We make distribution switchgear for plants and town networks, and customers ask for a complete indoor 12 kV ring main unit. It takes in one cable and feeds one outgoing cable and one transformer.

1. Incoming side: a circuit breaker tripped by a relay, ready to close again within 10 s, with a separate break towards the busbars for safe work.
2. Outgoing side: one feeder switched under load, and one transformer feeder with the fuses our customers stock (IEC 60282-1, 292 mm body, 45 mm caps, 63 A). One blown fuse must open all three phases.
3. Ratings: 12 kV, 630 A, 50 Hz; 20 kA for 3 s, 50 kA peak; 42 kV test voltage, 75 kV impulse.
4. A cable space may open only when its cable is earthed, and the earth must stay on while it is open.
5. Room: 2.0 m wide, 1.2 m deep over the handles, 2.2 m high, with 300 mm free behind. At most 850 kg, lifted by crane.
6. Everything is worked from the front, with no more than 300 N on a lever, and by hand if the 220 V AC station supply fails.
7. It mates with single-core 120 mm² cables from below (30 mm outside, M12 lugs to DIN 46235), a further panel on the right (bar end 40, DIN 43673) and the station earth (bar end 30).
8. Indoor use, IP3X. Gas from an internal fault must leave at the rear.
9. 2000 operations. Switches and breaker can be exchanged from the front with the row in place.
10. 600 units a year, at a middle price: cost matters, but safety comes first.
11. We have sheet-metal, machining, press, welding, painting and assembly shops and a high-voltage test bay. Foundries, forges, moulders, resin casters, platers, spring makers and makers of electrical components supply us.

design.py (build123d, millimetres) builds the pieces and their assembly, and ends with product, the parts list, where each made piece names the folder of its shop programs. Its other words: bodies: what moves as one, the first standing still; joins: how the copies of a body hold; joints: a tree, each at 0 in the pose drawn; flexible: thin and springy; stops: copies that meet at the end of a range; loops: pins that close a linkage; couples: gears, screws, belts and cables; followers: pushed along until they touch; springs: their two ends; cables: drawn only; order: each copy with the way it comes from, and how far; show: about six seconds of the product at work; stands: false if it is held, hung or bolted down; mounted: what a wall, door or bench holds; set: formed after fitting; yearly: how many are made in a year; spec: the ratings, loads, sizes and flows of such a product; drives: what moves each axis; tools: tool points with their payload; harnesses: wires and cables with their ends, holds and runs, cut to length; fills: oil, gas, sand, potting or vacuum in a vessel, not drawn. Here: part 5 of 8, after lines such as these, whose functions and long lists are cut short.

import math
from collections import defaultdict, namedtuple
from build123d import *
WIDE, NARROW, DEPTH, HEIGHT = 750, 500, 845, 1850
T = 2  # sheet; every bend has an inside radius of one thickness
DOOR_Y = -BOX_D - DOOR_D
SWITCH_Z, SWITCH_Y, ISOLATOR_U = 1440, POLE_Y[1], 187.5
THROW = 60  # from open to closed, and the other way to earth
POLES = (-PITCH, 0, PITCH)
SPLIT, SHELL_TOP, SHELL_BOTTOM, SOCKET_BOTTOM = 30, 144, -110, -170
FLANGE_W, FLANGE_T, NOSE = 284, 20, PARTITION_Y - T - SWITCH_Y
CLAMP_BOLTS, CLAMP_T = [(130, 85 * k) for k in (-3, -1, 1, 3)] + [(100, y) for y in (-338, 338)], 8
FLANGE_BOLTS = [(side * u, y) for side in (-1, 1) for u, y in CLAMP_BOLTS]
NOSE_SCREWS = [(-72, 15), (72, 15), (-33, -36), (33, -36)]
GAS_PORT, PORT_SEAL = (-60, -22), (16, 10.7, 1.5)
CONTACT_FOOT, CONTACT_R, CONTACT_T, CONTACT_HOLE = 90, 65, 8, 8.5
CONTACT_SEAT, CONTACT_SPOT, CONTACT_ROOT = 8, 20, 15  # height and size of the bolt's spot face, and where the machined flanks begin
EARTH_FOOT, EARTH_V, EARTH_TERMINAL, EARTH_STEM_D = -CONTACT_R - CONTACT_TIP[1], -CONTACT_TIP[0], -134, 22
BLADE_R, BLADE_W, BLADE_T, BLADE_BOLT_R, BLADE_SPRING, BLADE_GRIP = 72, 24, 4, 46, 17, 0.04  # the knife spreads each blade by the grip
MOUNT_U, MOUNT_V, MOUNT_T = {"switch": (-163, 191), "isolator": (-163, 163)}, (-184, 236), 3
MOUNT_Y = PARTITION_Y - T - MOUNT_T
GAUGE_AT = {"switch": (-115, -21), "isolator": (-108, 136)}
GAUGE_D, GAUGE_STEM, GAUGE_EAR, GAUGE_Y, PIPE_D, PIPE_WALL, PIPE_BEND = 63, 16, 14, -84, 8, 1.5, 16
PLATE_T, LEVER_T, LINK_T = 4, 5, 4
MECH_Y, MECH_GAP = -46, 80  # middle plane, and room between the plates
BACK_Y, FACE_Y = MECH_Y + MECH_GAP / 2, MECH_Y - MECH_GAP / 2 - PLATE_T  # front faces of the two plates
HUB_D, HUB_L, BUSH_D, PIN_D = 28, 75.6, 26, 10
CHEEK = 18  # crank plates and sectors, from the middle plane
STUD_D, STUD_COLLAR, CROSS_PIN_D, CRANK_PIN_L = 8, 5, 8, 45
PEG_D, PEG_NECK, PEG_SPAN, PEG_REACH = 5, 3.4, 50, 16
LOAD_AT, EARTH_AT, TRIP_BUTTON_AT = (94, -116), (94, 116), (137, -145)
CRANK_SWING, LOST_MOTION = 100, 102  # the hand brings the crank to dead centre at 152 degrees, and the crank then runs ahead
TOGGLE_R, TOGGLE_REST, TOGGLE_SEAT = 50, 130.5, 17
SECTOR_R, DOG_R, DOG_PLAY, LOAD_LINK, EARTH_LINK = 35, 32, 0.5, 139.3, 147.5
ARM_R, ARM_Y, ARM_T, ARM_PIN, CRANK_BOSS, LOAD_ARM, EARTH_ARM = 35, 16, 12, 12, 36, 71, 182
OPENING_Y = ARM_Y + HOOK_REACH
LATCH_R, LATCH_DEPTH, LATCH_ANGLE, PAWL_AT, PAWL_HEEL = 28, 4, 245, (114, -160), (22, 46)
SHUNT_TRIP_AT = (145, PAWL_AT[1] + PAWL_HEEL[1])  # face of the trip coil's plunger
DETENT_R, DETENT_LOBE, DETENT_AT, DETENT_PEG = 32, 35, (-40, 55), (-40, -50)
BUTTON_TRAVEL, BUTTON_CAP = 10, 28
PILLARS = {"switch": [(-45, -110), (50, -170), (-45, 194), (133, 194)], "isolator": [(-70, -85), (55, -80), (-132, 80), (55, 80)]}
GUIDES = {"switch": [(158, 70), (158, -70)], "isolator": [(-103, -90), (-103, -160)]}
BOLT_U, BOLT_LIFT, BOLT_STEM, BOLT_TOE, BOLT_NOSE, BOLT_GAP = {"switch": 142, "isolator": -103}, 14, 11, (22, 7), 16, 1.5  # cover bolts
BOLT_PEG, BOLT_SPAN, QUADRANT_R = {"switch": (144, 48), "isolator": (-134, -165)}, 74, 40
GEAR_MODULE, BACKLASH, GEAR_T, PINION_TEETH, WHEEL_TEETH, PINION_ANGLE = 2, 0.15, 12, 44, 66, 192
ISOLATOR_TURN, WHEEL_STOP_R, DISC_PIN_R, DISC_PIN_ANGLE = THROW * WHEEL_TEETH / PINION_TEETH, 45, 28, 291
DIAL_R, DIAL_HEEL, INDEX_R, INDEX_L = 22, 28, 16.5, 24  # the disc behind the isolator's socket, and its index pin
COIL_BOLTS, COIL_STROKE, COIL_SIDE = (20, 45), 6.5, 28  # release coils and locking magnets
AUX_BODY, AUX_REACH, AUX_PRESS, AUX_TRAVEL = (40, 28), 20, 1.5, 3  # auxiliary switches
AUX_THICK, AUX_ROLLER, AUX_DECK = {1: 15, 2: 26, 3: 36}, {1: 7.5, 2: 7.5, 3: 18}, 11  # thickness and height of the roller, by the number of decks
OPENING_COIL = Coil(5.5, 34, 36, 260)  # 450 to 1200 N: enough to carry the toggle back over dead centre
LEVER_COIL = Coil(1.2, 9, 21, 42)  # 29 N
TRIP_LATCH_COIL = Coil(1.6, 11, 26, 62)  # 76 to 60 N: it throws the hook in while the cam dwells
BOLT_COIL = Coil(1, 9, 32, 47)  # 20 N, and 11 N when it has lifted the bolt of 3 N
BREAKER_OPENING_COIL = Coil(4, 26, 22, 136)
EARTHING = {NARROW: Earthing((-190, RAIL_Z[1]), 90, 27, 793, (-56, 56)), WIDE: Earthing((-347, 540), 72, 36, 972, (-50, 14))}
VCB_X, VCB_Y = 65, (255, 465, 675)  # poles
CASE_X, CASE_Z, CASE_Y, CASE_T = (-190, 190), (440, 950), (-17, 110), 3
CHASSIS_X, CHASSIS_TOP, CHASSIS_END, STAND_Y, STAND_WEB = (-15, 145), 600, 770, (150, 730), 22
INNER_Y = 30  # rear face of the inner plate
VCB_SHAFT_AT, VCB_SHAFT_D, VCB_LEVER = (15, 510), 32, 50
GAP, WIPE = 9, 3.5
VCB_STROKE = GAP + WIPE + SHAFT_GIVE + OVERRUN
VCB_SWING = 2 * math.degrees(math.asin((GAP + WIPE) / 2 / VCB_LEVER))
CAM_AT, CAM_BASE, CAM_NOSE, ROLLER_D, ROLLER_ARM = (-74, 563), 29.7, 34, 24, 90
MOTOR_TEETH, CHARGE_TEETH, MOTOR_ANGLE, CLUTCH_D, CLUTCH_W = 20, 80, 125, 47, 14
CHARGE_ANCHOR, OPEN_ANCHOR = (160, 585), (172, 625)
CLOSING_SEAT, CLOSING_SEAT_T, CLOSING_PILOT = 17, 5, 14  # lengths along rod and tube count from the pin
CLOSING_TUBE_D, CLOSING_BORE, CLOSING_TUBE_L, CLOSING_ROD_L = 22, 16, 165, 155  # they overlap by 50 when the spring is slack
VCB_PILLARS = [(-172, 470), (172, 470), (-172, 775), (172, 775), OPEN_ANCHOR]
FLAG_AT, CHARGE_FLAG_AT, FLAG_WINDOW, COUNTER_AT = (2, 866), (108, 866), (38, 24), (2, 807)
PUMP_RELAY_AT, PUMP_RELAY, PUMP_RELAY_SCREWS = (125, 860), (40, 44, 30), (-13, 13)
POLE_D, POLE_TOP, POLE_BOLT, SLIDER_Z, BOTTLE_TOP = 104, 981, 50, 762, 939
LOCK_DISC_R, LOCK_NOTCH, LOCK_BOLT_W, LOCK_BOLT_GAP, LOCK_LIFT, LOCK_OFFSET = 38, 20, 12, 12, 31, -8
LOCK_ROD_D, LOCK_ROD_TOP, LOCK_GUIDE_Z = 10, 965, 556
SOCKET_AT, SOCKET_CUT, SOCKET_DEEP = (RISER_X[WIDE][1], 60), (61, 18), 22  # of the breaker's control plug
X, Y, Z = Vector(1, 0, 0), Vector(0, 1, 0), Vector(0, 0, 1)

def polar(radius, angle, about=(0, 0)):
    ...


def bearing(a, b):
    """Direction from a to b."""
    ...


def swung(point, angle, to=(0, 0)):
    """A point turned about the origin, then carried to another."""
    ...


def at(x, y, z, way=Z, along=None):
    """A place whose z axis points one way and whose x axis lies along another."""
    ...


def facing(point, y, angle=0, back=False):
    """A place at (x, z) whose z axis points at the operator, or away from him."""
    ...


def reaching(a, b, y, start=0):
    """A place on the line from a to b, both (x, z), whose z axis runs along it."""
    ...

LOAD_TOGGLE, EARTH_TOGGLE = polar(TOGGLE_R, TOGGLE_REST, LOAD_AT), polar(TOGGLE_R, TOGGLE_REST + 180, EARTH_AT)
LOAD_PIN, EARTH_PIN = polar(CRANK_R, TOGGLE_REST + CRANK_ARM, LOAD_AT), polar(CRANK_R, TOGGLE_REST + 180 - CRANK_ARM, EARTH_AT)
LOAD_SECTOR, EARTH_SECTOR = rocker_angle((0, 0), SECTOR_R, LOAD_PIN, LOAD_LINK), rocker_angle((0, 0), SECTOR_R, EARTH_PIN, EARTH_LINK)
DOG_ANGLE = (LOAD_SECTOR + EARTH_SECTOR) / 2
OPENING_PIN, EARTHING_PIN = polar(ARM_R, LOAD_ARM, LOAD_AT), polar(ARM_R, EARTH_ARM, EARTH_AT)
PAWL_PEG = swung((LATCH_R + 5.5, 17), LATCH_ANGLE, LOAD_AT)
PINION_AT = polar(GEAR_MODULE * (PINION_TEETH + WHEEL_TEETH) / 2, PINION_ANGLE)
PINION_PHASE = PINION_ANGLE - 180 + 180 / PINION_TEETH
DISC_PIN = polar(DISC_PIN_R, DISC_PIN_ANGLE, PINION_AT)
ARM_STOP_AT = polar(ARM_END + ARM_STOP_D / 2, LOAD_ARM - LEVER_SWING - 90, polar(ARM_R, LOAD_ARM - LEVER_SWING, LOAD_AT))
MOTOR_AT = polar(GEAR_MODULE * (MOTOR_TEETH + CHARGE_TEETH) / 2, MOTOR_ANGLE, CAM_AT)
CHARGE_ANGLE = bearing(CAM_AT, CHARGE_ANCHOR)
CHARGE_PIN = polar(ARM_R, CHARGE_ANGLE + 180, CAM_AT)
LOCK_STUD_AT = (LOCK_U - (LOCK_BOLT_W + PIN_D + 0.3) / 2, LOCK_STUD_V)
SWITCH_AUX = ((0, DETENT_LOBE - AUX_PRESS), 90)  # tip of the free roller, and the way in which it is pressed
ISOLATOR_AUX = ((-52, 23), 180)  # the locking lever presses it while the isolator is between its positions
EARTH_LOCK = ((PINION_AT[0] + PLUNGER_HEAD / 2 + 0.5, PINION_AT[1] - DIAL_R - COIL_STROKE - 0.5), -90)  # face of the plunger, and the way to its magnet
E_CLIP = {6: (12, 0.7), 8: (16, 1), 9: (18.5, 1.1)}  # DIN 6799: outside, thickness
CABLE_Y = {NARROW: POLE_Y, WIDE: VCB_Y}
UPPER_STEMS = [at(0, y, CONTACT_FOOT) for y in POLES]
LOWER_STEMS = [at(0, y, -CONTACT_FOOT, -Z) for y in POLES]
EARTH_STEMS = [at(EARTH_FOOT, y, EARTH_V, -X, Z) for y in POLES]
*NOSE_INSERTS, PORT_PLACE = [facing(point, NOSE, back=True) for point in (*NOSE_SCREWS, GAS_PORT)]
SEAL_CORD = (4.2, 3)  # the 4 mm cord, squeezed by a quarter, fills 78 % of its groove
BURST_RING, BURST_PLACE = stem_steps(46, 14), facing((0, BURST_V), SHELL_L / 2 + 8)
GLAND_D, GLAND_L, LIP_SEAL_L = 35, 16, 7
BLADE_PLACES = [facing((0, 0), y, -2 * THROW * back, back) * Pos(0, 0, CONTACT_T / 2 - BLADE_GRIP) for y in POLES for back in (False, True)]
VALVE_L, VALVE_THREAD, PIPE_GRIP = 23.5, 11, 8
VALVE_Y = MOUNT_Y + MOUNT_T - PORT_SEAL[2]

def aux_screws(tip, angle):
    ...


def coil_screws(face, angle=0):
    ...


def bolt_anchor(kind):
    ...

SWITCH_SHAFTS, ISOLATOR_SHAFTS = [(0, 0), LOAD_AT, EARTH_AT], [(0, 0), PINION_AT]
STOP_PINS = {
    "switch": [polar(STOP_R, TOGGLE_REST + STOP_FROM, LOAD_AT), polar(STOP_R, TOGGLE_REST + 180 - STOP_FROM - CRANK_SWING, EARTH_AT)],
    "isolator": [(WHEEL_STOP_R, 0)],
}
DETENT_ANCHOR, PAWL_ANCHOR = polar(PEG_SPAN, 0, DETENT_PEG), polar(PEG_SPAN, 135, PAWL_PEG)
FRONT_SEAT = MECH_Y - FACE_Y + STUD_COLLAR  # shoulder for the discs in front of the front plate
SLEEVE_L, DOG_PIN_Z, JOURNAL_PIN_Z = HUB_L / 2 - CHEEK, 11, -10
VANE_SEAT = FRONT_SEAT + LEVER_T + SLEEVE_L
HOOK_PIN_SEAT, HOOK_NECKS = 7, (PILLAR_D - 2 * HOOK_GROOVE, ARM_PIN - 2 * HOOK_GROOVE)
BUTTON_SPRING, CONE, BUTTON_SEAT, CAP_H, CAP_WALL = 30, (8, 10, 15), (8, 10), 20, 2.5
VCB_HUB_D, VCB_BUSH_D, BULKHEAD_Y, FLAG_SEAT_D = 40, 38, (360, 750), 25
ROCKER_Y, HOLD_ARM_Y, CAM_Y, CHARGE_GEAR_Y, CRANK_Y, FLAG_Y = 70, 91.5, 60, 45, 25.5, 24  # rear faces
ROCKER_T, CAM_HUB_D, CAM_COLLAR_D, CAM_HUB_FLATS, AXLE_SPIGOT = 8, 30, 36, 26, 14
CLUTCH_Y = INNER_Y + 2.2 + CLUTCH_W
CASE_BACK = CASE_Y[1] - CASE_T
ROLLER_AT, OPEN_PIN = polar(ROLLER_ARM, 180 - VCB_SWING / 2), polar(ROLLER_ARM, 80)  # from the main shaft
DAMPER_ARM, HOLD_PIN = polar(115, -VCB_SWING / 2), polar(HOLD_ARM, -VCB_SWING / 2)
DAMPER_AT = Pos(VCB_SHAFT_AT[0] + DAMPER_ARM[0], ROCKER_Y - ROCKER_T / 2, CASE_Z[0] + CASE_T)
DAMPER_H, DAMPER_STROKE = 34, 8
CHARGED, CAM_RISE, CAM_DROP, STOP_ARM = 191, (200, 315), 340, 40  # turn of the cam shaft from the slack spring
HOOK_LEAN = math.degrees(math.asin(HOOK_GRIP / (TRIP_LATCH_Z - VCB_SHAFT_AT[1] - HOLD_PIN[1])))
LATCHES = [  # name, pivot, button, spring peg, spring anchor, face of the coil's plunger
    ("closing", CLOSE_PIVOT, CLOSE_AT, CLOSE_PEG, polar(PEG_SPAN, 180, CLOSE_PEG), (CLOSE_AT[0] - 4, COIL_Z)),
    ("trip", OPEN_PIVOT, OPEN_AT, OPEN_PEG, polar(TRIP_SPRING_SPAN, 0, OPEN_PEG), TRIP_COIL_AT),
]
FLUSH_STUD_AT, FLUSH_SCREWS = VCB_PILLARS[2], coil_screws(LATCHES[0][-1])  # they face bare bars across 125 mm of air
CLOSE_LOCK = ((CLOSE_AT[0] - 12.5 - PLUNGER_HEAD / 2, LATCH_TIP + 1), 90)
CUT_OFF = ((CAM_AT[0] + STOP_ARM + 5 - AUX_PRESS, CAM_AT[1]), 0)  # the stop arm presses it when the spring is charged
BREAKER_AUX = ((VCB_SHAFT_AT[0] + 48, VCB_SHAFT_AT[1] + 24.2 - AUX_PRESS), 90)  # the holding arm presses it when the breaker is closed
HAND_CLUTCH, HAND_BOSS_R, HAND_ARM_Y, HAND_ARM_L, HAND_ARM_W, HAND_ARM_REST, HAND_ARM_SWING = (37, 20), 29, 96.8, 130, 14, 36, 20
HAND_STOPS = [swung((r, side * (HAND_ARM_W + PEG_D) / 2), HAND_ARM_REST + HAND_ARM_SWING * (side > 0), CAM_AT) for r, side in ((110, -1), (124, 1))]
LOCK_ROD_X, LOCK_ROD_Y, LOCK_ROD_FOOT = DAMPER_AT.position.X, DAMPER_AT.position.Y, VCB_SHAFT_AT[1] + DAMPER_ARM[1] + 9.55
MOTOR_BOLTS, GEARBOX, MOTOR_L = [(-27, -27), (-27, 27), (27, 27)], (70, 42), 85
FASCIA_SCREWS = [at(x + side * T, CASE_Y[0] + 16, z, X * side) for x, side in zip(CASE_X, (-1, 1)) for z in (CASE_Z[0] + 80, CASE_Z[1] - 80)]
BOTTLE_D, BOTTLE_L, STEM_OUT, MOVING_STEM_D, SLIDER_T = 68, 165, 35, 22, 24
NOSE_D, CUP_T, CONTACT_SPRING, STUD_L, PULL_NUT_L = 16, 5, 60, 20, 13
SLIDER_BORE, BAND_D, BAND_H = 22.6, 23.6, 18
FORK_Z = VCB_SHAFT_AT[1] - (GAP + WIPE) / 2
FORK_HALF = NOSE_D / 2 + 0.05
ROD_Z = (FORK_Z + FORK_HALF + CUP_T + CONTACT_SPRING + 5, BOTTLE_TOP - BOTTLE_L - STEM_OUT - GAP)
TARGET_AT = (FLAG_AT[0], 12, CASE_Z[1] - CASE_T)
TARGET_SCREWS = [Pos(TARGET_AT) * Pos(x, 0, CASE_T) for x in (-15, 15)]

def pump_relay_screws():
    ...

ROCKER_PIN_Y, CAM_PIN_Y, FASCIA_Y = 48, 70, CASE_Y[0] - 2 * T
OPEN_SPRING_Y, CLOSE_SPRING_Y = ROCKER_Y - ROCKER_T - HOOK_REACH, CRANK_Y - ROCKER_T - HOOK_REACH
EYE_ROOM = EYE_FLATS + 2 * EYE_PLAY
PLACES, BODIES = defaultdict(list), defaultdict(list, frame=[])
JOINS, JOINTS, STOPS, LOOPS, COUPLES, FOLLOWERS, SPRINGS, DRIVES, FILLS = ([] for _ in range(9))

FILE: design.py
class Bench:
    """Steps of assembly for pieces that are placed from one origin."""

    def __init__(self, origin=Pos(), body="frame", steps=None):
        self.origin, self.body, self.steps = origin, body, [] if steps is None else steps

    def moved(self, shift):
        return Bench(self.origin * shift, self.body, self.steps)

    def aside(self, body=None):
        return Bench(self.origin, body or self.body)

    def point(self, place):
        return [round(v, 3) for v in (self.origin * place).position]

    def step(self, names, way, travel, **how):
        self.steps.append({"put": names, **({"from": [round(v, 6) for v in way], "travel": travel} if way else {}), **how})

    def copy(self, piece, place, body=None, **joins):
        PLACES[piece].append(self.origin * place)
        name = f"{piece}-{len(PLACES[piece])}"
        if (body or self.body) != "frame":
            BODIES[body or self.body].append(name)
        for kind, others in joins.items():
            JOINS.extend([name, other, kind] for other in ([others] if isinstance(others, str) else others))
        return name

    def put(self, piece, places, way=None, travel=0, body=None, how={}, **joins):
        """One step. A join is named by its kind: press="Plate-1"."""
        names = [self.copy(piece, place, body, **joins) for place in (places if isinstance(places, list) else [places])]
        self.step(names[:], way, travel, **how)
        return names if isinstance(places, list) else names[0]

    def also(self, piece, place, body=None, **joins):
        """A copy that comes with those of the last step."""
        self.steps[-1]["put"].append(name := self.copy(piece, place, body, **joins))
        return name

    def fasten(self, piece, places, travel=20, body=None, then=None, **joins):
        """Screws, rivets and nuts, each along its own axis; then is a further move on the way out."""
        ways = defaultdict(list)
        for place in places:
            ways[tuple(round(v, 6) for v in place.z_axis.direction)].append(place)
        if then:
            return [name for way, group in ways.items() for name in self.put(piece, group, body=body, how=path(Vector(way) * travel, then), **joins)]
        return [name for way, group in ways.items() for name in self.put(piece, group, Vector(way), travel, body, **joins)]

    def rivet(self, places, outer, inner, body=None):
        """Blind rivets, whose ends are upset behind two sheets."""
        self.fasten("Blind rivet", places, body=body, stake=[outer, inner])

    def clip(self, groove, place, body=None):
        return self.put(f"E-clip {groove}", place, -place.x_axis.direction, 2 * groove, body)

    def fit(self, name, group, way=None, travel=0, **how):
        self.steps.append({"group": name, "steps": group.steps})
        self.step([f"@{name}"], way, travel, **how)

    def fitted(self):
        """All the copies of these steps."""
        return [name for step in self.steps for name in (Bench(steps=step["steps"]).fitted() if "group" in step else step["put"]) if name[0] != "@"]

    def joint(self, name, kind, place, axis=None, span=None, on="frame", stops=(), **more):
        """The joint that moves the body of the same name; stops are the pairs that meet at the two ends of its range."""
        JOINTS.append({"name": name, "type": kind, "on": on, "moves": name, "at": self.point(place), "axis": [round(v, 6) for v in axis or place.z_axis.direction],
                       **({"range": span} if span else {}), **more})
        STOPS.extend({"joint": name, "at": end, "between": list(pair)} for end, pair in zip(span or (), stops) if pair)
        return name

    def loop(self, first, second, place):
        LOOPS.append({"between": [first, second], "at": self.point(place), "axis": list(-Y)})

    def spring(self, copy, first, start, second, end):
        SPRINGS.append({"copy": copy, "from": [first, self.point(start)], "to": [second, self.point(end)]})


def follow(joint, *between, toward=None):
    FOLLOWERS.append({"joint": joint, "between": list(between), **({"toward": toward} if toward else {"pushed": True})})


def path(*moves):
    return {"path": [[round(v, 3) for v in move] for move in moves]}


def behind(places, depth):
    """The places of the nuts for bolts that pass through a depth."""
    return [place * Pos(0, 0, -depth) * Rot(180, 0, 0) for place in places]


def on_side(places, side):
    return [place for place in places if place.position.X * side > 0]


def raised(places, height):
    return [place * Pos(0, 0, height) for place in places]


def bolted(bench, bolt, places, depth, travel=35, then=None):
    bench.fasten(bolt, places, travel)
    bench.fasten("Nut M8", behind(places, depth), 22, then=then)


def lap_bolts(bench, length, places, travel=35):
    bench.fasten(f"Washer bolt M12x{length}", places, travel)


def hook_spring(bench, piece, coil, neck, y, anchor, body, pin, way, travel):
    """A tension spring from an anchor on the frame to a pin on a body."""
    spring = bench.put(piece, reaching(anchor, pin, y, -(neck + coil.wire) / 2), way, travel)
    bench.spring(spring, "frame", facing(anchor, y), body, facing(pin, y))


def sprung_lever(bench, piece, body, plate, y, pivot, peg, anchor, span, axle=False, swing=0, spring=("Lever spring", LEVER_COIL)):
    """A lever on a stud or an axle in the face of a plate at y, with its tension spring between two pegs; it may go on swung aside."""
    if axle:
        bench.put("Latch axle", facing(pivot, y), -Y, 10)
    else:
        bench.put("Pivot stud", facing(pivot, y), -Y, 10, press=plate)
    turn = {"turn": {"at": bench.point(facing(pivot, y)), "axis": list(-Y), "angle": swing}} if swing else {}
    lever = bench.put(piece, facing(pivot, y - STUD_COLLAR), -Y, 85 if axle else 12, body, turn)
    bench.clip(9 if axle else 8, facing(pivot, y - STUD_COLLAR - LEVER_T - 0.2, 90))
    bench.put("Lever peg", facing(peg, y - STUD_COLLAR), -Y, 10, body, press=lever)
    bench.put("Anchor peg", facing(anchor, y + PLATE_T), -Y, 10, press=plate)
    hook_spring(bench, *spring, PEG_NECK, y - PEG_REACH, anchor, body, peg, -Y, 15)
    bench.joint(body, "hinge", facing(pivot, y - STUD_COLLAR), span=span)
    return lever


def fit_aux_switch(bench, body, decks, y, t, tip, angle):
    """A roller switch on the face of a plate at y, screwed from behind. Gives the roller."""
    piece, place = ("Limit switch", "Double limit switch", "Auxiliary switch")[decks - 1], facing(tip, y, angle)
    roller = place * Pos(0, 0, AUX_ROLLER[decks])
    unit = [bench.put(piece, place, -Y, 20), bench.also(f"{piece} roller", roller, body)]
    bench.fasten("Screw M5x10", [facing(point, y + t, back=True) for point in aux_screws(tip, angle)])
    bench.joint(body, "slide", roller * Pos(AUX_REACH + 4, 0), place.x_axis.direction, [0, AUX_TRAVEL], stops=[unit] * 2)
    return unit[1]


def coil_place(y, face, angle=0):
    return facing(face, y - COIL_SIDE / 2, angle) * at(0, 0, 0, X)


def fit_solenoid(bench, piece, body, y, t, face, angle=0, screw="Screw M5x10"):
    """A release coil or a locking magnet on the face of a plate at y, with its plunger drawn back. Gives the plunger."""
    place = coil_place(y, face, angle)
    coil = [bench.put(piece, place, -Y, 20), bench.also(f"{piece} plunger", place, body)]
    bench.fasten(screw, [facing(point, y + t, back=True) for point in coil_screws(face, angle)])
    bench.joint(body, "slide", place * Pos(0, 0, 30), -place.z_axis.direction, [0, COIL_STROKE], stops=[coil] * 2)
    rated, peak = (60, 150) if piece == "Release coil" else (6, 12)
    DRIVES.append({"joint": body, "by": coil, "rated": rated, "peak": peak, "speed": 500, "brake": False})
    return coil[1]


def fit_gas_switch(unit, tag, kind, shaft):
    """The sealed switch on its mounting plate; the bench's origin is on the shaft at y = 0. Gives the gauge's pipe."""
    bench = unit.moved(Pos(0, SWITCH_Y, 0))
    inserts = []
    for piece, places in (("Lower terminal stem", LOWER_STEMS), ("Earth terminal stem", EARTH_STEMS), ("Nose insert", NOSE_INSERTS), ("Port insert", [PORT_PLACE])):
        inserts += [bench.copy(piece, place) for place in places]
    bench.step(inserts, None, 0)  # laid in the mould
    lower = bench.put("Lower shell", Pos(), -Z, 220, overmould=inserts)
    feet = [at(0, y, -CONTACT_FOOT) for y in POLES] + [at(EARTH_FOOT, y, EARTH_V, X, Z) for y in POLES]
    bench.put("Fixed contact", feet, Z, 150)
    bench.fasten("Washer bolt M8x20", raised(feet[:3], CONTACT_SEAT), 150)  # the knives are set in a gauge that stands on the dowels
    bench.put("Washer bolt M8x20", raised(feet[3:], CONTACT_SEAT), how=path(X * 90, Z * 100))
    for k in (1, 0):
        bench.put("Shaft seal", facing((0, 0), NOSE + GLAND_L + k * LIP_SEAL_L, back=True), -Y, 40, press=lower)
    bench.put("Gland bush", facing((0, 0), NOSE, back=True), -Y, 25, glue=lower)

    rotor = bench.aside(shaft)
    rotor.put("Rotor", Pos(), Z, 100, overmould=rotor.put("Contact blade", BLADE_PLACES))
    seats = [blade * Pos(BLADE_BOLT_R, 0, BLADE_T) for blade in BLADE_PLACES]
    rotor.fasten("Blade spring", seats)
    rotor.fasten("Blade screw", raised(seats, BLADE_SPRING), 40)  # with thread lock
    bench.fit(f"{tag} rotor", rotor, Z, 130)
    bench.put("Drive stub", facing((0, 0), NOSE + 0.2, back=True), -Y, 100, shaft)

    bench.put("Flange seal", Pos(0, 0, SPLIT - SEAL_CORD[1]), Z, 80)
    lid = bench.aside()
    lid.put("Upper shell", Pos(), Z, 220, overmould=[*lid.put("Upper terminal stem", UPPER_STEMS), lid.also("Bursting disc", BURST_PLACE)])
    feet = [at(0, y, CONTACT_FOOT, -Z) for y in POLES]
    lid.put("Fixed contact", feet, -Z, 100)
    lid.fasten("Washer bolt M8x20", raised(feet, CONTACT_SEAT))
    bench.fit(f"{tag} upper shell", lid, Z, 100)
    for way in (X, -X):
        bench.put("Flange clamp bar", at(0, 0, SPLIT - FLANGE_T - CLAMP_T, Z, way), way, 60)
    bench.fasten("Washer bolt M8x50", [Pos(u, y, SPLIT + FLANGE_T) * Rot(0, 0, 30) for u, y in FLANGE_BOLTS], 55)
    FILLS.append({"in": lower, "of": "SF6 gas", "litres": 22})

    mount = unit.aside()
    plate = mount.put(f"{kind.capitalize()} mounting plate", facing((0, 0), MOUNT_Y + MOUNT_T))
    *pillars, last = [facing(point, MOUNT_Y) for point in PILLARS[kind]]
    mount.put("Mechanism pillar", pillars, -Y, 20, weld=plate)
    mount.also("Switch anchor pillar" if kind == "switch" else "Mechanism pillar", last, weld=plate)
    unit.fit(f"{tag} mounting plate", mount, -Y, 20)
    unit.fasten("Bolt M8x16", [facing(point, MOUNT_Y) for point in NOSE_SCREWS])
    unit.put("Port seal", facing(GAS_PORT, MOUNT_Y + MOUNT_T), -Y, 20)
    valve = unit.put("Fill valve", facing(GAS_PORT, VALVE_Y, -90), -Y, 20)
    return unit.put(f"{kind.capitalize()} gauge pipe", facing(GAS_PORT, VALVE_Y - VALVE_L + PIPE_GRIP), -Y, 20, crimp=valve)


def cross_pin(bench, point, angle, body, z=DOG_PIN_Z, **joins):
    place = facing(point, MECH_Y - z, angle) * at(-HUB_D / 2, 0, 0, X)
    return bench.put("Cross pin", place, place.z_axis.direction, 30, body, **joins)


def open_mechanism(bench, tag, kind, shafts):
    """The rear plate with its bushes, stop pins and cover bolt; only the hung cover holds the bolt down against its spring."""
    rear = bench.put(f"{kind.capitalize()} rear plate", facing((0, 0), BACK_Y + PLATE_T))
    if kind == "switch":
        bench.put("Arm stop", facing(ARM_STOP_AT, BACK_Y + PLATE_T, back=True), Y, 10, weld=rear)
    bench.put("Shaft bush", [facing(point, BACK_Y) for point in shafts], -Y, 10, press=rear)
    studs = bench.put("Pivot stud", [facing(point, BACK_Y) for point in GUIDES[kind]], -Y, 10, press=rear)
    body = f"{tag} cover bolt"
    bolt = bench.put(f"{kind.capitalize()} cover bolt", facing((0, 0), BACK_Y - STUD_COLLAR), -Y, 15, body)
    bench.joint(body, "slide", facing(GUIDES[kind][0], BACK_Y - STUD_COLLAR), Z, [0, BOLT_LIFT], stops=[(bolt, studs[0])] * 2)
    for point in GUIDES[kind]:
        bench.clip(8, facing(point, BACK_Y - STUD_COLLAR - LEVER_T - 0.2, 90))
    bench.put("Lever peg", facing(BOLT_PEG[kind], BACK_Y - STUD_COLLAR), -Y, 10, body, press=bolt)
    bench.put("Anchor peg", facing(bolt_anchor(kind), BACK_Y + PLATE_T), -Y, 10, press=rear)
    hook_spring(bench, "Bolt spring", BOLT_COIL, PEG_NECK, BACK_Y - PEG_REACH, bolt_anchor(kind), body, BOLT_PEG[kind], -Y, 15)
    return rear, bench.put("Stop pin", [facing(point, BACK_Y) for point in STOP_PINS[kind]], -Y, 15)


def close_mechanism(bench, tag, kind, shafts, shaft, main):
    """The front plate and the locking lever; the switch-fuse's plate carries the trip coil and its cut-off switch, the isolator's a magnet and a travel switch."""
    bench.put("Plate spacer", [facing(point, BACK_Y) for point in PILLARS[kind]], -Y, 20)
    lid, plungers = bench.aside(), []
    front = lid.put(f"{kind.capitalize()} front plate", facing((0, 0), FACE_Y + PLATE_T))
    lid.put("Shaft bush", [facing(point, FACE_Y + PLATE_T, back=True) for point in shafts], Y, 10, press=front)
    if tag == "fuse":
        plungers.append(fit_solenoid(lid, "Release coil", "fuse trip coil", FACE_Y, PLATE_T, SHUNT_TRIP_AT))
        roller = fit_aux_switch(lid, "fuse position switch", 1, FACE_Y, PLATE_T, *SWITCH_AUX)
    if kind == "isolator":
        fit_solenoid(lid, "Locking magnet", "earthing lock", FACE_Y, PLATE_T, *EARTH_LOCK)  # it bars earthing until the display finds the cable dead
        roller = fit_aux_switch(lid, "isolator travel switch", 2, FACE_Y, PLATE_T, *ISOLATOR_AUX)
    bench.fit(f"{tag} front plate", lid, -Y, 50)
    cam = bench.put("Detent cam", facing((0, 0), MECH_Y - FRONT_SEAT), -Y, 40, shaft, press=main)
    lever = sprung_lever(bench, "Locking lever", f"{tag} locking lever", front, FACE_Y, DETENT_AT, DETENT_PEG, DETENT_ANCHOR, [-5, 0])
    follow(f"{tag} locking lever", lever, cam, toward=1)
    if tag == "fuse":
        follow("fuse position switch", roller, cam, toward=-1)
    if kind == "isolator":
        follow("isolator travel switch", roller, lever, toward=-1)
    return front, cam, lever, plungers


def switch_state(tag, side=None, lever=LOST_MOTION, crank=CRANK_SWING, but=None):
    """Both levers and both cranks of a switch: those of one side are thrown, the rest lie at their stops."""
    state = {f"{tag} {name} {part}": angle * (name == side) for name in ("closing", "earth") for part, angle in (("lever", lever), ("crank", crank))}
    return {joint: angle for joint, angle in state.items() if joint != but}


def fit_switch_mechanism(bench, tag, shaft):
    """Two operating shafts with one toggle spring between their cranks; clockwise closes. Gives the pawl and what bears on it."""
    _, stop_pins = open_mechanism(bench, tag, "switch", SWITCH_SHAFTS)
    middle, outer = facing((0, 0), MECH_Y), CHEEK + LEVER_T
    sides = (("closing", LOAD_AT, LOAD_ARM, TOGGLE_REST, LOAD_PIN, LOAD_SECTOR, False), ("earth", EARTH_AT, EARTH_ARM, TOGGLE_REST + 180, EARTH_PIN, EARTH_SECTOR, True))
    works = bench.aside(shaft)
    hub = works.put("Dog hub", middle)
    dog_arm = works.put("Dog arm", facing((0, 0), MECH_Y + 4, DOG_ANGLE), -Y, 40, weld=hub)
    dog = works.put("Crank pin", facing(polar(DOG_R, DOG_ANGLE), MECH_Y + CRANK_PIN_L / 2), -Y, 50, press=dog_arm)
    main = works.put("Main shaft", middle, Y, 120)
    cross_pin(works, (0, 0), 0, shaft, press=[main, hub])
    bench.joint(shaft, "hinge", middle, span=[-THROW - DOG_PLAY, THROW + DOG_PLAY])
    spindles, cheeks, sectors = {}, {}, []
    for (side, pivot, arm_angle, rest, pin, sector_angle, back), stop_pin in zip(sides, stop_pins):
        lever, crank, link, sector = (f"{tag} {side} {part}" for part in ("lever", "crank", "link", "sector"))
        way, sector_pin = Y if back else -Y, polar(SECTOR_R, sector_angle)
        out = lambda point, distance, angle=0: facing(point, MECH_Y + way.Y * distance, angle, back)

        group = bench.aside(sector)
        sectors.append(group.put("Sector", out((0, 0), CHEEK, sector_angle)))
        group.put("Shaft sleeve", out((0, 0), CHEEK), way, 20, weld=sectors[-1])
        group.put("Link pin", out(sector_pin, CHEEK), way, 20, press=sectors[-1])
        works.fit(sector, group, way, 130)

        group, coupled = bench.aside(crank), crank == "fuse earth crank"
        crank_hub = group.put("Coupled crank hub" if coupled else "Crank hub", facing(pivot, MECH_Y, arm_angle - LOST_MOTION / 2))
        cheeks[side] = [group.put("Crank plate", out(pivot, distance, rest), way * math.copysign(1, distance), 30, weld=crank_hub) for distance in (CHEEK, -outer)]
        if side == "earth":
            group.put("Switch cover quadrant", facing(pivot, BACK_Y - STUD_COLLAR, CRANK_SWING), Y, 15, weld=crank_hub)
        group.put("Link pin", out(pin, CHEEK), way, 20, press=cheeks[side][0])
        spindles[side] = group.put("Short operating shaft" if coupled else "Operating shaft", facing(pivot, MECH_Y, arm_angle), -Y, 110, lever)
        driver = cross_pin(group, pivot, arm_angle, lever, press=spindles[side])
        if coupled:
            journal = group.put("Crank journal", facing(pivot, MECH_Y, arm_angle), Y, 45)
            cross_pin(group, pivot, arm_angle, crank, JOURNAL_PIN_Z, press=[journal, crank_hub])
        works.fit(crank, group, X, 100)

        works.put(f"{side.capitalize()} link", out(pin, outer + 0.5, bearing(pin, sector_pin)), way, 20, link)
        works.clip(8, out(pin, outer + LINK_T + 0.7, bearing(pin, pivot)), crank)
        works.clip(8, out(sector_pin, outer + LINK_T + 0.7, sector_angle + 180), sector)
        bench.joint(crank, "hinge", facing(pivot, MECH_Y), Y, [0, CRANK_SWING], stops=[(cheeks[side][0], stop_pin)] * 2, after=switch_state(tag, but=crank))
        bench.joint(lever, "hinge", facing(pivot, MECH_Y), Y, [0, LOST_MOTION], crank, [(driver, crank_hub)] * 2, after=switch_state(tag, but=lever), holds_by="hand")
        bench.joint(link, "hinge", out(pin, outer + 2), -Y, on=crank)
        bench.joint(sector, "hinge", out((0, 0), outer), -Y)
        bench.loop(link, sector, out(sector_pin, outer + 2))
    follow(shaft, dog, *sectors)

    rod, tube, toggle = f"{tag} spring rod", f"{tag} spring tube", reaching(LOAD_TOGGLE, EARTH_TOGGLE, MECH_Y)
    group = bench.aside(rod)
    group.put("Spring rod", toggle)
    spring = group.put("Toggle spring", toggle * Pos(0, 0, TOGGLE_SEAT), toggle.z_axis.direction, 120, "frame")  # past centre it holds each crank on its stop
    group.put("Spring tube", reaching(EARTH_TOGGLE, LOAD_TOGGLE, MECH_Y), toggle.z_axis.direction, 110, tube)
    works.fit(f"{tag} toggle", group, X, 120)
    for side, point in (("closing", LOAD_TOGGLE), ("earth", EARTH_TOGGLE)):
        works.put("Crank pin", facing(point, MECH_Y + CRANK_PIN_L / 2), Y if side == "closing" else -Y, 50, f"{tag} {side} crank", press=cheeks[side])
    bench.joint(rod, "hinge", facing(LOAD_TOGGLE, MECH_Y), on=f"{tag} closing crank")
    bench.joint(tube, "slide", toggle * Pos(0, 0, 90), on=rod)
    bench.loop(tube, f"{tag} earth crank", facing(EARTH_TOGGLE, MECH_Y))
    bench.spring(spring, rod, toggle * Pos(0, 0, TOGGLE_SEAT), tube, reaching(EARTH_TOGGLE, LOAD_TOGGLE, MECH_Y, TOGGLE_SEAT))
    bench.fit(f"{tag} works", works, -Y, 130)

    front, _, _, plungers = close_mechanism(bench, tag, "switch", SWITCH_SHAFTS, shaft, main)
    bench.put("Shaft sleeve", facing((0, 0), MECH_Y - FRONT_SEAT - LEVER_T), -Y, 30, shaft)
    bench.put("Socket shutter", facing((0, 0), MECH_Y - VANE_SEAT), -Y, 10, shaft)
    bench.put("Position pointer", facing((0, 0), MECH_Y - VANE_SEAT - T, 90 - THROW), -Y, 10, shaft)
    bench.fasten("Screw M5x10", [facing((0, 0), MECH_Y - VANE_SEAT - 2 * T)], body=shaft)
    disc = bench.put("Latch disc", facing(LOAD_AT, MECH_Y - FRONT_SEAT, LOAD_ARM), -Y, 30, f"{tag} closing lever", press=spindles["closing"])
    pawl = sprung_lever(bench, "Trip pawl", f"{tag} trip pawl", front, FACE_Y, PAWL_AT, PAWL_PEG, PAWL_ANCHOR, [-6, 2])
    button = f"{tag} trip button"
    spring = bench.put("Button spring", facing(TRIP_BUTTON_AT, BACK_Y), -Z, 20)
    trip_rod = bench.put("Trip rod", facing(TRIP_BUTTON_AT, BACK_Y), -Y, 110, button)
    clips = [bench.clip(6, facing(TRIP_BUTTON_AT, y, 180), button) for y in (BACK_Y - BUTTON_SPRING, FACE_Y + PLATE_T + E_CLIP[6][1])]
    bench.put("Trip button", facing(TRIP_BUTTON_AT, DOOR_Y + BUTTON_TRAVEL), -Y, 15, button, press=trip_rod)
    bench.joint(button, "slide", facing(TRIP_BUTTON_AT, MECH_Y), Y, [0, BUTTON_TRAVEL], stops=[(clips[1], front), (trip_rod, front)])
    bench.spring(spring, "frame", facing(TRIP_BUTTON_AT, BACK_Y), button, facing(TRIP_BUTTON_AT, BACK_Y - BUTTON_SPRING))

    group = bench.aside(f"{tag} closing lever")
    spring_arm = group.put("Spring arm", facing(LOAD_AT, ARM_Y, LOAD_ARM), press=spindles["closing"])
    group.put("Hook pin", facing(OPENING_PIN, ARM_Y, back=True), Y, 15, weld=spring_arm)
    bench.fit(f"{tag} spring arm", group, Y, 15)
    if tag == "fuse":
        earthing_arm = bench.put("Spring arm", facing(EARTH_AT, ARM_Y, EARTH_ARM), Y, 15, "fuse earth crank", press=journal)
        bench.put("Arm pin", facing(EARTHING_PIN, ARM_Y, back=True), Y, 15, "fuse earth crank", press=earthing_arm)
    return [pawl, disc, trip_rod, *plungers]


def fit_isolator_mechanism(bench, tag, shaft):
    """One socket: a quarter turn clockwise closes, a quarter turn anticlockwise earths."""
    rear, stop_pins = open_mechanism(bench, tag, "isolator", ISOLATOR_SHAFTS)
    lever, gears, spindles = f"{tag} isolator lever", [], []
    for body, point, piece, phase, spindle in ((shaft, (0, 0), "Isolator wheel", PINION_ANGLE, "Main shaft"), (lever, PINION_AT, "Isolator pinion", PINION_PHASE, "Operating shaft")):
        group = bench.aside(body)
        hub = group.put("Gear hub", facing(point, MECH_Y))
        gears.append(group.put(piece, facing(point, BACK_Y - 14, phase), Y, 40, weld=hub))
        if body == lever:
            group.put("Isolator cover quadrant", facing(point, BACK_Y - STUD_COLLAR - LEVER_T, 180 - ISOLATOR_TURN, back=True), Y, 15, weld=hub)
        spindles.append(group.put(spindle, facing(point, MECH_Y), Y, 130))
        cross_pin(group, point, 0, body, press=[spindles[-1], hub])
        bench.fit(f"{body} shaft", group, -Y, 130)
    _, cam, nose, _ = close_mechanism(bench, tag, "isolator", ISOLATOR_SHAFTS, shaft, spindles[0])
    bench.put("Guide stud", facing(LOCK_STUD_AT, BACK_Y + PLATE_T, back=True), Y, 10, press=rear)
    disc = bench.put("Interlock disc", facing(PINION_AT, ARM_Y), Y, 15, lever, press=spindles[1])
    bench.put("Arm pin", facing(DISC_PIN, ARM_Y, back=True), Y, 15, lever, press=disc)
    seat = facing(PINION_AT, MECH_Y - FRONT_SEAT)
    dial = bench.put("Isolator dial", seat, -Y, 30, lever, press=spindles[1])
    bench.put("Grooved pin", seat * Pos(0, INDEX_R), -Y, 10, lever, press=dial)
    bench.joint(lever, "hinge", facing(PINION_AT, MECH_Y), Y, [-ISOLATOR_TURN, ISOLATOR_TURN], holds_by=[nose, cam])
    bench.joint(shaft, "hinge", facing((0, 0), MECH_Y), span=[-THROW, THROW], stops=[(gears[0], stop_pins[0])] * 2)
    COUPLES.append({"follows": shaft, "drive": lever, "ratio": PINION_TEETH / WHEEL_TEETH, "between": gears})


def switch_unit(bench, tag, kind):
    """Switch and mechanism, built and set on the bench. Gives what bears on the trip pawl."""
    shaft, mechanism = f"{tag} {kind}", bench.aside()
    pipe = fit_gas_switch(bench, tag, kind, shaft)
    trip = (fit_switch_mechanism if kind == "switch" else fit_isolator_mechanism)(mechanism, tag, shaft)
    bench.fit(f"{tag} mechanism", mechanism, -Y, 220)
    bench.fasten("Bolt M8x100", [facing(point, FACE_Y) for point in PILLARS[kind]], 105)  # tightened once the shaft has been swung through and has centred itself
    gauge = bench.put("Gas gauge", facing(GAUGE_AT[kind], GAUGE_Y), -Y, 20, crimp=pipe)
    bench.also("Gas gauge dial", facing(GAUGE_AT[kind], GAUGE_Y - 42), glue=gauge)
    if trip:
        anchor = PILLARS[kind][-1]
        hook_spring(bench, "Opening spring", OPENING_COIL, HOOK_NECKS[0], OPENING_Y, anchor, f"{tag} closing lever", OPENING_PIN, reaching(OPENING_PIN, anchor, 0).x_axis.direction, 100)
    return trip


def fit_breaker_pole(bench, phase, y, levers):
    """An embedded pole with its push rod. The air outside the bellows pushes the contact shut."""
    contact, spring_cup = f"breaker contact {phase}", f"breaker spring cup {phase}"
    bench = bench.moved(Pos(VCB_X, y))
    cup = bench.put("Spring cup", Pos(0, 0, FORK_Z), Z, 120, spring_cup)
    spring = bench.put("Contact spring", Pos(0, 0, FORK_Z + FORK_HALF + CUP_T), Z, 100)
    pole, hanging = bench.aside(), at(0, 0, BOTTLE_TOP, -Z)
    bottle = pole.put("Vacuum interrupter bottle", hanging)
    pole.also("Vacuum interrupter stem", hanging * Pos(0, 0, GAP), contact)
    head = pole.put("Pole head", Pos(0, 0, BOTTLE_TOP), Z, 30)
    terminal = pole.put("Sliding terminal", Pos(0, 0, SLIDER_Z), -Z, 60)
    pole.put("Contact band", Pos(0, 0, SLIDER_Z - BAND_H / 2), -Z, 60, snap=terminal)
    pole.put("Pole housing", Pos(0, 0, CHASSIS_TOP), Z, 400, overmould=[bottle, head, terminal])
    rod = bench.aside(contact)
    inserts = [rod.put("Rod tail", Pos(0, 0, ROD_Z[0])), rod.also("Rod stud", at(0, 0, ROD_Z[1], -Z))]
    rod.put("Insulating rod", Pos(0, 0, ROD_Z[0]), X, 60, overmould=inserts)
    pole.fit(f"push rod {phase}", rod, -Z, 160)
    bench.fit(f"pole {phase}", pole, Z, 140)
    nut = bench.put("Pull nut", at(0, 0, FORK_Z - FORK_HALF, -Z), -Z, 60, contact)
    bench.put("Nut M12", at(0, 0, FORK_Z - FORK_HALF - PULL_NUT_L, -Z), -Z, 60, contact)  # it locks the setting of gap and wipe
    for x in (-POLE_BOLT, POLE_BOLT):
        bolted(bench, "Washer bolt M8x30", [Pos(x, v, CHASSIS_TOP + 16) for v in (-POLE_BOLT, POLE_BOLT)], 16 + CASE_T, then=-X * x)
    bench.joint(spring_cup, "slide", Pos(0, 0, FORK_Z), span=[0, VCB_STROKE])
    bench.joint(contact, "slide", Pos(0, 0, BOTTLE_TOP - BOTTLE_L), span=[0, GAP])
    bench.spring(spring, spring_cup, Pos(0, 0, FORK_Z + FORK_HALF + CUP_T), contact, Pos(0, 0, FORK_Z + FORK_HALF + CUP_T + CONTACT_SPRING))
    follow(spring_cup, cup, *levers, toward=-1)
    follow(contact, nut, cup, *levers, toward=1)


def fit_closing_spring(bench, cam_shaft):
    """It is squeezed between its tube and rod in a clamp, and the three go onto post and crank pin together."""
    tube, rod = "closing spring tube", "closing spring rod"
    post, crank = reaching(CHARGE_ANCHOR, CHARGE_PIN, CLOSE_SPRING_Y), reaching(CHARGE_PIN, CHARGE_ANCHOR, CLOSE_SPRING_Y)
    seats, group = raised([post, crank], CLOSING_SEAT), bench.aside(tube)
    group.put("Closing spring tube", post)
    spring = group.put("Closing spring", seats[0], post.z_axis.direction, CLOSING_TUBE_L, "frame")
    group.put("Closing spring rod", crank, post.z_axis.direction, CLOSING_ROD_L, rod)
    bench.fit("closing spring", group, -Y, 50)
    for point, body in ((CHARGE_ANCHOR, "frame"), (CHARGE_PIN, cam_shaft)):
        bench.clip(9, facing(point, CLOSE_SPRING_Y - EYE_ROOM / 2, CHARGE_ANGLE + 90), body)
    bench.joint(tube, "hinge", facing(CHARGE_ANCHOR, CLOSE_SPRING_Y))
    bench.joint(rod, "slide", post * Pos(0, 0, CLOSING_TUBE_L - CLOSING_BORE), on=tube)
    bench.loop(rod, cam_shaft, facing(CHARGE_PIN, CLOSE_SPRING_Y))
    bench.spring(spring, tube, seats[0], rod, seats[1])

def fit_breaker(bench):
    """Motor, gear and one-way clutch load the closing spring; it turns the cam, which drives the main shaft."""
    shaft, cam_shaft, motor = "breaker shaft", "breaker cam", "breaker motor"
    chassis = bench.put("Breaker chassis", Pos(VCB_X, VCB_Y[1], CHASSIS_TOP))
    bulkheads = bench.put("Bulkhead", [facing(VCB_SHAFT_AT, y + PLATE_T) for y in BULKHEAD_Y], -Z, 170, weld=chassis)
    case = bench.put("Breaker case", Pos(VCB_SHAFT_AT[0], CASE_Y[1], VCB_SHAFT_AT[1]), -Y, 20, weld=chassis)
    bench.put("Rod guide", Pos(LOCK_ROD_X, LOCK_ROD_Y, LOCK_GUIDE_Z), -Y, 110, weld=case)
    for y, bulkhead in zip(BULKHEAD_Y, bulkheads):
        bench.put("Breaker shaft bush", facing(VCB_SHAFT_AT, y), -Y, 10, press=bulkhead)
    bench.put("Shaft bush", facing(CAM_AT, CASE_BACK), -Y, 10, press=case)
    bench.put("Pillar stud", facing(FLUSH_STUD_AT, CASE_Y[1]), Y, 20, press=case)
    bench.put("Control socket", Pos(*SOCKET_AT, CASE_Z[1]), Z, 30, snap=case)
    bench.put("Damper body", DAMPER_AT, -Y, 110)
    plunger = bench.also("Damper plunger", DAMPER_AT, "breaker damper")
    bench.fasten("Bolt M8x16", behind([DAMPER_AT], CASE_T))

    cut_off = fit_aux_switch(bench, "motor cut-off", 2, CASE_BACK, CASE_T, *CUT_OFF)
    position = fit_aux_switch(bench, "breaker position switch", 3, CASE_BACK, CASE_T, *BREAKER_AUX)
    fit_solenoid(bench, "Locking magnet", "closing lock", CASE_BACK, CASE_T, *CLOSE_LOCK)  # it drops behind the closing latch while the isolator travels
    bench.put("Anti-pumping relay", facing(PUMP_RELAY_AT, CASE_BACK), -Y, 20)
    bench.fasten("Screw M5x10", [facing(point, CASE_Y[1], back=True) for point in pump_relay_screws()])
    arm_stops = bench.put("Anchor peg", [facing(point, CASE_BACK + PLATE_T) for point in HAND_STOPS], -Y, 10, press=case)
    releases = {}
    fittings = {"span": [0, 5.5]}, {"span": [-round(HOOK_LEAN, 1), 1], "swing": -16, "spring": ("Trip latch spring", TRIP_LATCH_COIL)}
    for (name, pivot, button, peg, anchor, face), fitting, screw in zip(LATCHES, fittings, ("Countersunk screw M5x10", "Screw M5x10")):
        latch = sprung_lever(bench, f"{name.capitalize()} latch", f"{name} latch", case, CASE_BACK, pivot, peg, anchor, axle=True, **fitting)
        coil = fit_solenoid(bench, "Release coil", f"{name} coil", CASE_BACK, CASE_T, face, screw=screw)
        releases[name] = [latch, bench.put("Release rod", facing(button, CASE_BACK), -Y, 130, f"{name} button"), coil]

    group = bench.aside(shaft)
    hub = group.put("Rocker hub", facing(VCB_SHAFT_AT, ROCKER_PIN_Y))
    rocker = group.put("Rocker", facing(VCB_SHAFT_AT, ROCKER_Y), -Y, 50, weld=hub)
    holding_arm = group.put("Holding arm", facing(VCB_SHAFT_AT, HOLD_ARM_Y), Y, 30, weld=hub)
    open_pin = swung(OPEN_PIN, 0, VCB_SHAFT_AT)
    group.put("Hook pin", facing(open_pin, ROCKER_Y - ROCKER_T), -Y, 30, weld=rocker)
    holding_roller = group.put("Cam roller", facing(swung(HOLD_PIN, 0, VCB_SHAFT_AT), HOLD_ARM_Y - ROCKER_T, back=True), Y, 30, press=holding_arm)
    roller = group.put("Cam roller", facing(swung(ROLLER_AT, 0, VCB_SHAFT_AT), ROCKER_Y), -Y, 30, press=rocker)
    bench.fit("rocker", group, -Y, 130)
    levers = []
    for y in VCB_Y:
        group = bench.aside(shaft)
        hub = group.put("Pole lever hub", facing(VCB_SHAFT_AT, y))
        levers.append([group.put("Pole lever", facing(VCB_SHAFT_AT, y + side * 10.3, -VCB_SWING / 2, side > 0), Y * side, 20, weld=hub) for side in (-1, 1)])
        bench.fit(f"pole lever {len(levers)}", group, -Z, 110)
    spindle = bench.put("Breaker shaft", facing(VCB_SHAFT_AT, FLAG_Y - T, back=True), -Y, 800, shaft)
    for y in (ROCKER_PIN_Y, *VCB_Y):
        bench.put("Lever pin", Pos(VCB_SHAFT_AT[0], y, VCB_SHAFT_AT[1] - VCB_HUB_D / 2), -Z, 46, shaft, press=spindle)

    group, mesh = bench.aside(cam_shaft), MOTOR_ANGLE + 180 + 180 / MOTOR_TEETH
    hub = group.put("Cam hub", facing(CAM_AT, CAM_PIN_Y, CHARGE_ANGLE))
    cam = group.put("Closing cam", facing(CAM_AT, CAM_Y), -Y, 30, weld=hub)
    hand = bench.aside("charging arm")
    hand_arm = hand.put("Charging arm", facing(CAM_AT, HAND_ARM_Y, HAND_ARM_REST))
    hand.put("Hand clutch", facing(CAM_AT, HAND_ARM_Y), Y, 25, press=hand_arm)
    group.fit("charging arm", hand, Y, 35)
    stop_arm = group.put("Stop arm", facing(CAM_AT, CASE_BACK - STUD_COLLAR, -CHARGED), Y, 20, press=hub)
    axle = group.put("Cam shaft", facing(CAM_AT, CAM_PIN_Y, CHARGE_ANGLE), -Y, 100)
    pin = facing(CAM_AT, CAM_PIN_Y, CHARGE_ANGLE) * at(-HUB_D / 2, 0, 0, X)
    group.put("Cross pin", pin, pin.z_axis.direction, 30, press=axle)
    clutch = group.put("One-way clutch", facing(CAM_AT, CLUTCH_Y), -Y, 40, press=axle)
    wheel = group.put("Charging gear", facing(CAM_AT, CHARGE_GEAR_Y - 1, MOTOR_ANGLE), -Y, 40, press=clutch)
    bench.fit("cam shaft", group, **path(-Y * 12, Vector(-20, 0, 35), -Y * 130))
    bench.joint(cam_shaft, "hinge", facing(CAM_AT, CAM_Y))
    bench.joint(shaft, "hinge", facing(VCB_SHAFT_AT, ROCKER_Y), span=[0, round(VCB_SWING * VCB_STROKE / (GAP + WIPE) + 0.1, 1)])
    bench.joint("breaker damper", "slide", DAMPER_AT * Pos(0, 0, DAMPER_H), span=[0, DAMPER_STROKE])
    bench.joint("charging arm", "hinge", facing(CAM_AT, HAND_ARM_Y - 10), span=[0, HAND_ARM_SWING], stops=[(hand_arm, peg) for peg in arm_stops], holds_by="hand")
    follow(shaft, roller, cam, toward=-1)
    follow("motor cut-off", cut_off, stop_arm, toward=-1)
    follow("breaker position switch", position, holding_arm, toward=-1)
    follow("breaker damper", plunger, rocker, toward=1)
    follow("closing latch", *releases["closing"], stop_arm, toward=-1)
    follow("trip latch", *releases["trip"], holding_roller, toward=-1)

    pillars = [facing(point, CASE_BACK) for point in VCB_PILLARS]
    bench.put("Breaker pillar", pillars[:-1], -Y, 130)
    bench.also("Breaker anchor pillar", pillars[-1])
    bench.fasten("Bolt M8x16", [facing(point, CASE_Y[1], back=True) for point in VCB_PILLARS if point != FLUSH_STUD_AT])
    hook_spring(bench, "Breaker opening spring", BREAKER_OPENING_COIL, HOOK_NECKS[0], OPEN_SPRING_Y, OPEN_ANCHOR, shaft, open_pin, -Y, 80)
    lock_rod = bench.put("Interlock rod", Pos(LOCK_ROD_X, LOCK_ROD_Y, LOCK_ROD_FOOT), Z, 460, "interlock")
    bench.joint("interlock", "slide", Pos(LOCK_ROD_X, LOCK_ROD_Y, LOCK_GUIDE_Z), span=[0, LOCK_LIFT])
    follow("interlock", lock_rod, rocker, toward=-1)

    lid, face = bench.aside(), INNER_Y - PLATE_T
    plate = lid.put("Inner plate", facing(VCB_SHAFT_AT, INNER_Y))
    lid.put("Breaker shaft bush", facing(VCB_SHAFT_AT, INNER_Y, back=True), Y, 10, press=plate)
    lid.put("Shaft bush", facing(CAM_AT, INNER_Y, back=True), Y, 10, press=plate)
    drive = [lid.put("Charging motor case", facing(MOTOR_AT, face), -Y, 30), lid.also("Charging motor shaft", facing(MOTOR_AT, face, mesh), motor)]
    lid.fasten("Bolt M6x12", [facing(swung(bolt, 0, MOTOR_AT), INNER_Y, back=True) for bolt in MOTOR_BOLTS])
    pinion = lid.put("Motor pinion", facing(MOTOR_AT, CHARGE_GEAR_Y, mesh), Y, 20, motor, press=drive[1])
    lid.put("Spring post", facing(CHARGE_ANCHOR, face), -Y, 10)
    lid.fasten("Bolt M8x16", [facing(CHARGE_ANCHOR, INNER_Y, back=True)])
    bench.fit("inner plate", lid, -Y, 80)
    bench.fasten("Bolt M8x16", [facing(point, face) for point in VCB_PILLARS])
    bench.joint(motor, "hinge", facing(MOTOR_AT, face - 10))
    COUPLES.append({"follows": motor, "drive": cam_shaft, "ratio": -CHARGE_TEETH / MOTOR_TEETH, "between": [pinion, wheel]})
    DRIVES.append({"joint": cam_shaft, "by": drive, "rated": 56, "peak": 110, "speed": 30, "brake": False})

    for name, _, button, *_ in LATCHES:
        rod = releases[name][1]
        spring = bench.put("Button spring", facing(button, face), -Y, 50)
        bench.put(f"Breaker {name} button", facing(button, face - BUTTON_SPRING), -Y, 20, f"{name} button", press=rod)
        bench.joint(f"{name} button", "slide", facing(button, ROCKER_Y), Y, [0, BUTTON_TRAVEL], stops=[(rod, plate), (rod, case)])
        bench.spring(spring, "frame", facing(button, face), f"{name} button", facing(button, face - BUTTON_SPRING))
    bench.put("Closed target", Pos(TARGET_AT), -Y, 50)
    bench.fasten("Frame screw", TARGET_SCREWS)
    bench.put("Position flag", facing(VCB_SHAFT_AT, FLAG_Y), -Y, 50, shaft)
    bench.put("Shaft washer", facing(VCB_SHAFT_AT, FLAG_Y - T), -Y, 50, shaft)
    bench.fasten("Bolt M8x16", [facing(VCB_SHAFT_AT, FLAG_Y - 2 * T)], body=shaft)
    group, seat = bench.aside(cam_shaft), facing(CAM_AT, CRANK_Y, bearing(CAM_AT, CHARGE_PIN))
    crank = group.put("Closing crank", seat, press=axle)
    group.put("Closing crank pin", facing(CHARGE_PIN, CRANK_Y - ROCKER_T), -Y, 15, weld=crank)
    bench.fit("closing crank", group, -Y, 50)
    pin = seat * at(0, -CRANK_BOSS / 2, ROCKER_T / 2, Y)
    bench.put("Crank spring pin", pin, pin.z_axis.direction, 40, cam_shaft, press=crank)
    fit_closing_spring(bench, cam_shaft)

    for phase, y, pair in zip("ABC", VCB_Y, levers):
        fit_breaker_pole(bench, phase, y, pair)
    front = bench.aside()
    fascia = front.put("Breaker fascia", facing(VCB_SHAFT_AT, FASCIA_Y))
    front.put("Flag pane", facing(FLAG_AT, FASCIA_Y + T, back=True), Y, 10, glue=fascia)  # it keeps fingers from the gears
    bench.fit("breaker fascia", front, -Y, 40)
    bench.fasten("Screw M5x10", FASCIA_SCREWS)
    bench.put("Fascia strip", facing(COUNTER_AT, FASCIA_Y), -Y, 10, glue=fascia)
    bench.put("Operations counter", facing(COUNTER_AT, FASCIA_Y), -Y, 40, snap=fascia)
    bench.put("Charge indicator", facing(CHARGE_FLAG_AT, FASCIA_Y), -Y, 40, snap=fascia)


EARTHING_NAMES = {  # the switch and its rod as bodies, its bracket, and what drives the rod
    NARROW: ("lower earthing switch", "earthing rod", "Earthing bracket", "fuse earth crank"),
    WIDE: ("cable earthing switch", "cranked rod", "Short earthing bracket", "breaker isolator lever"),
}


def earthing_jaws(width):
    """The middle of each pair of blades, on the shaft."""
    axis, swing, knife, *_ = EARTHING[width]
    return [facing(axis, y + knife, -swing) for y in CABLE_Y[width]]
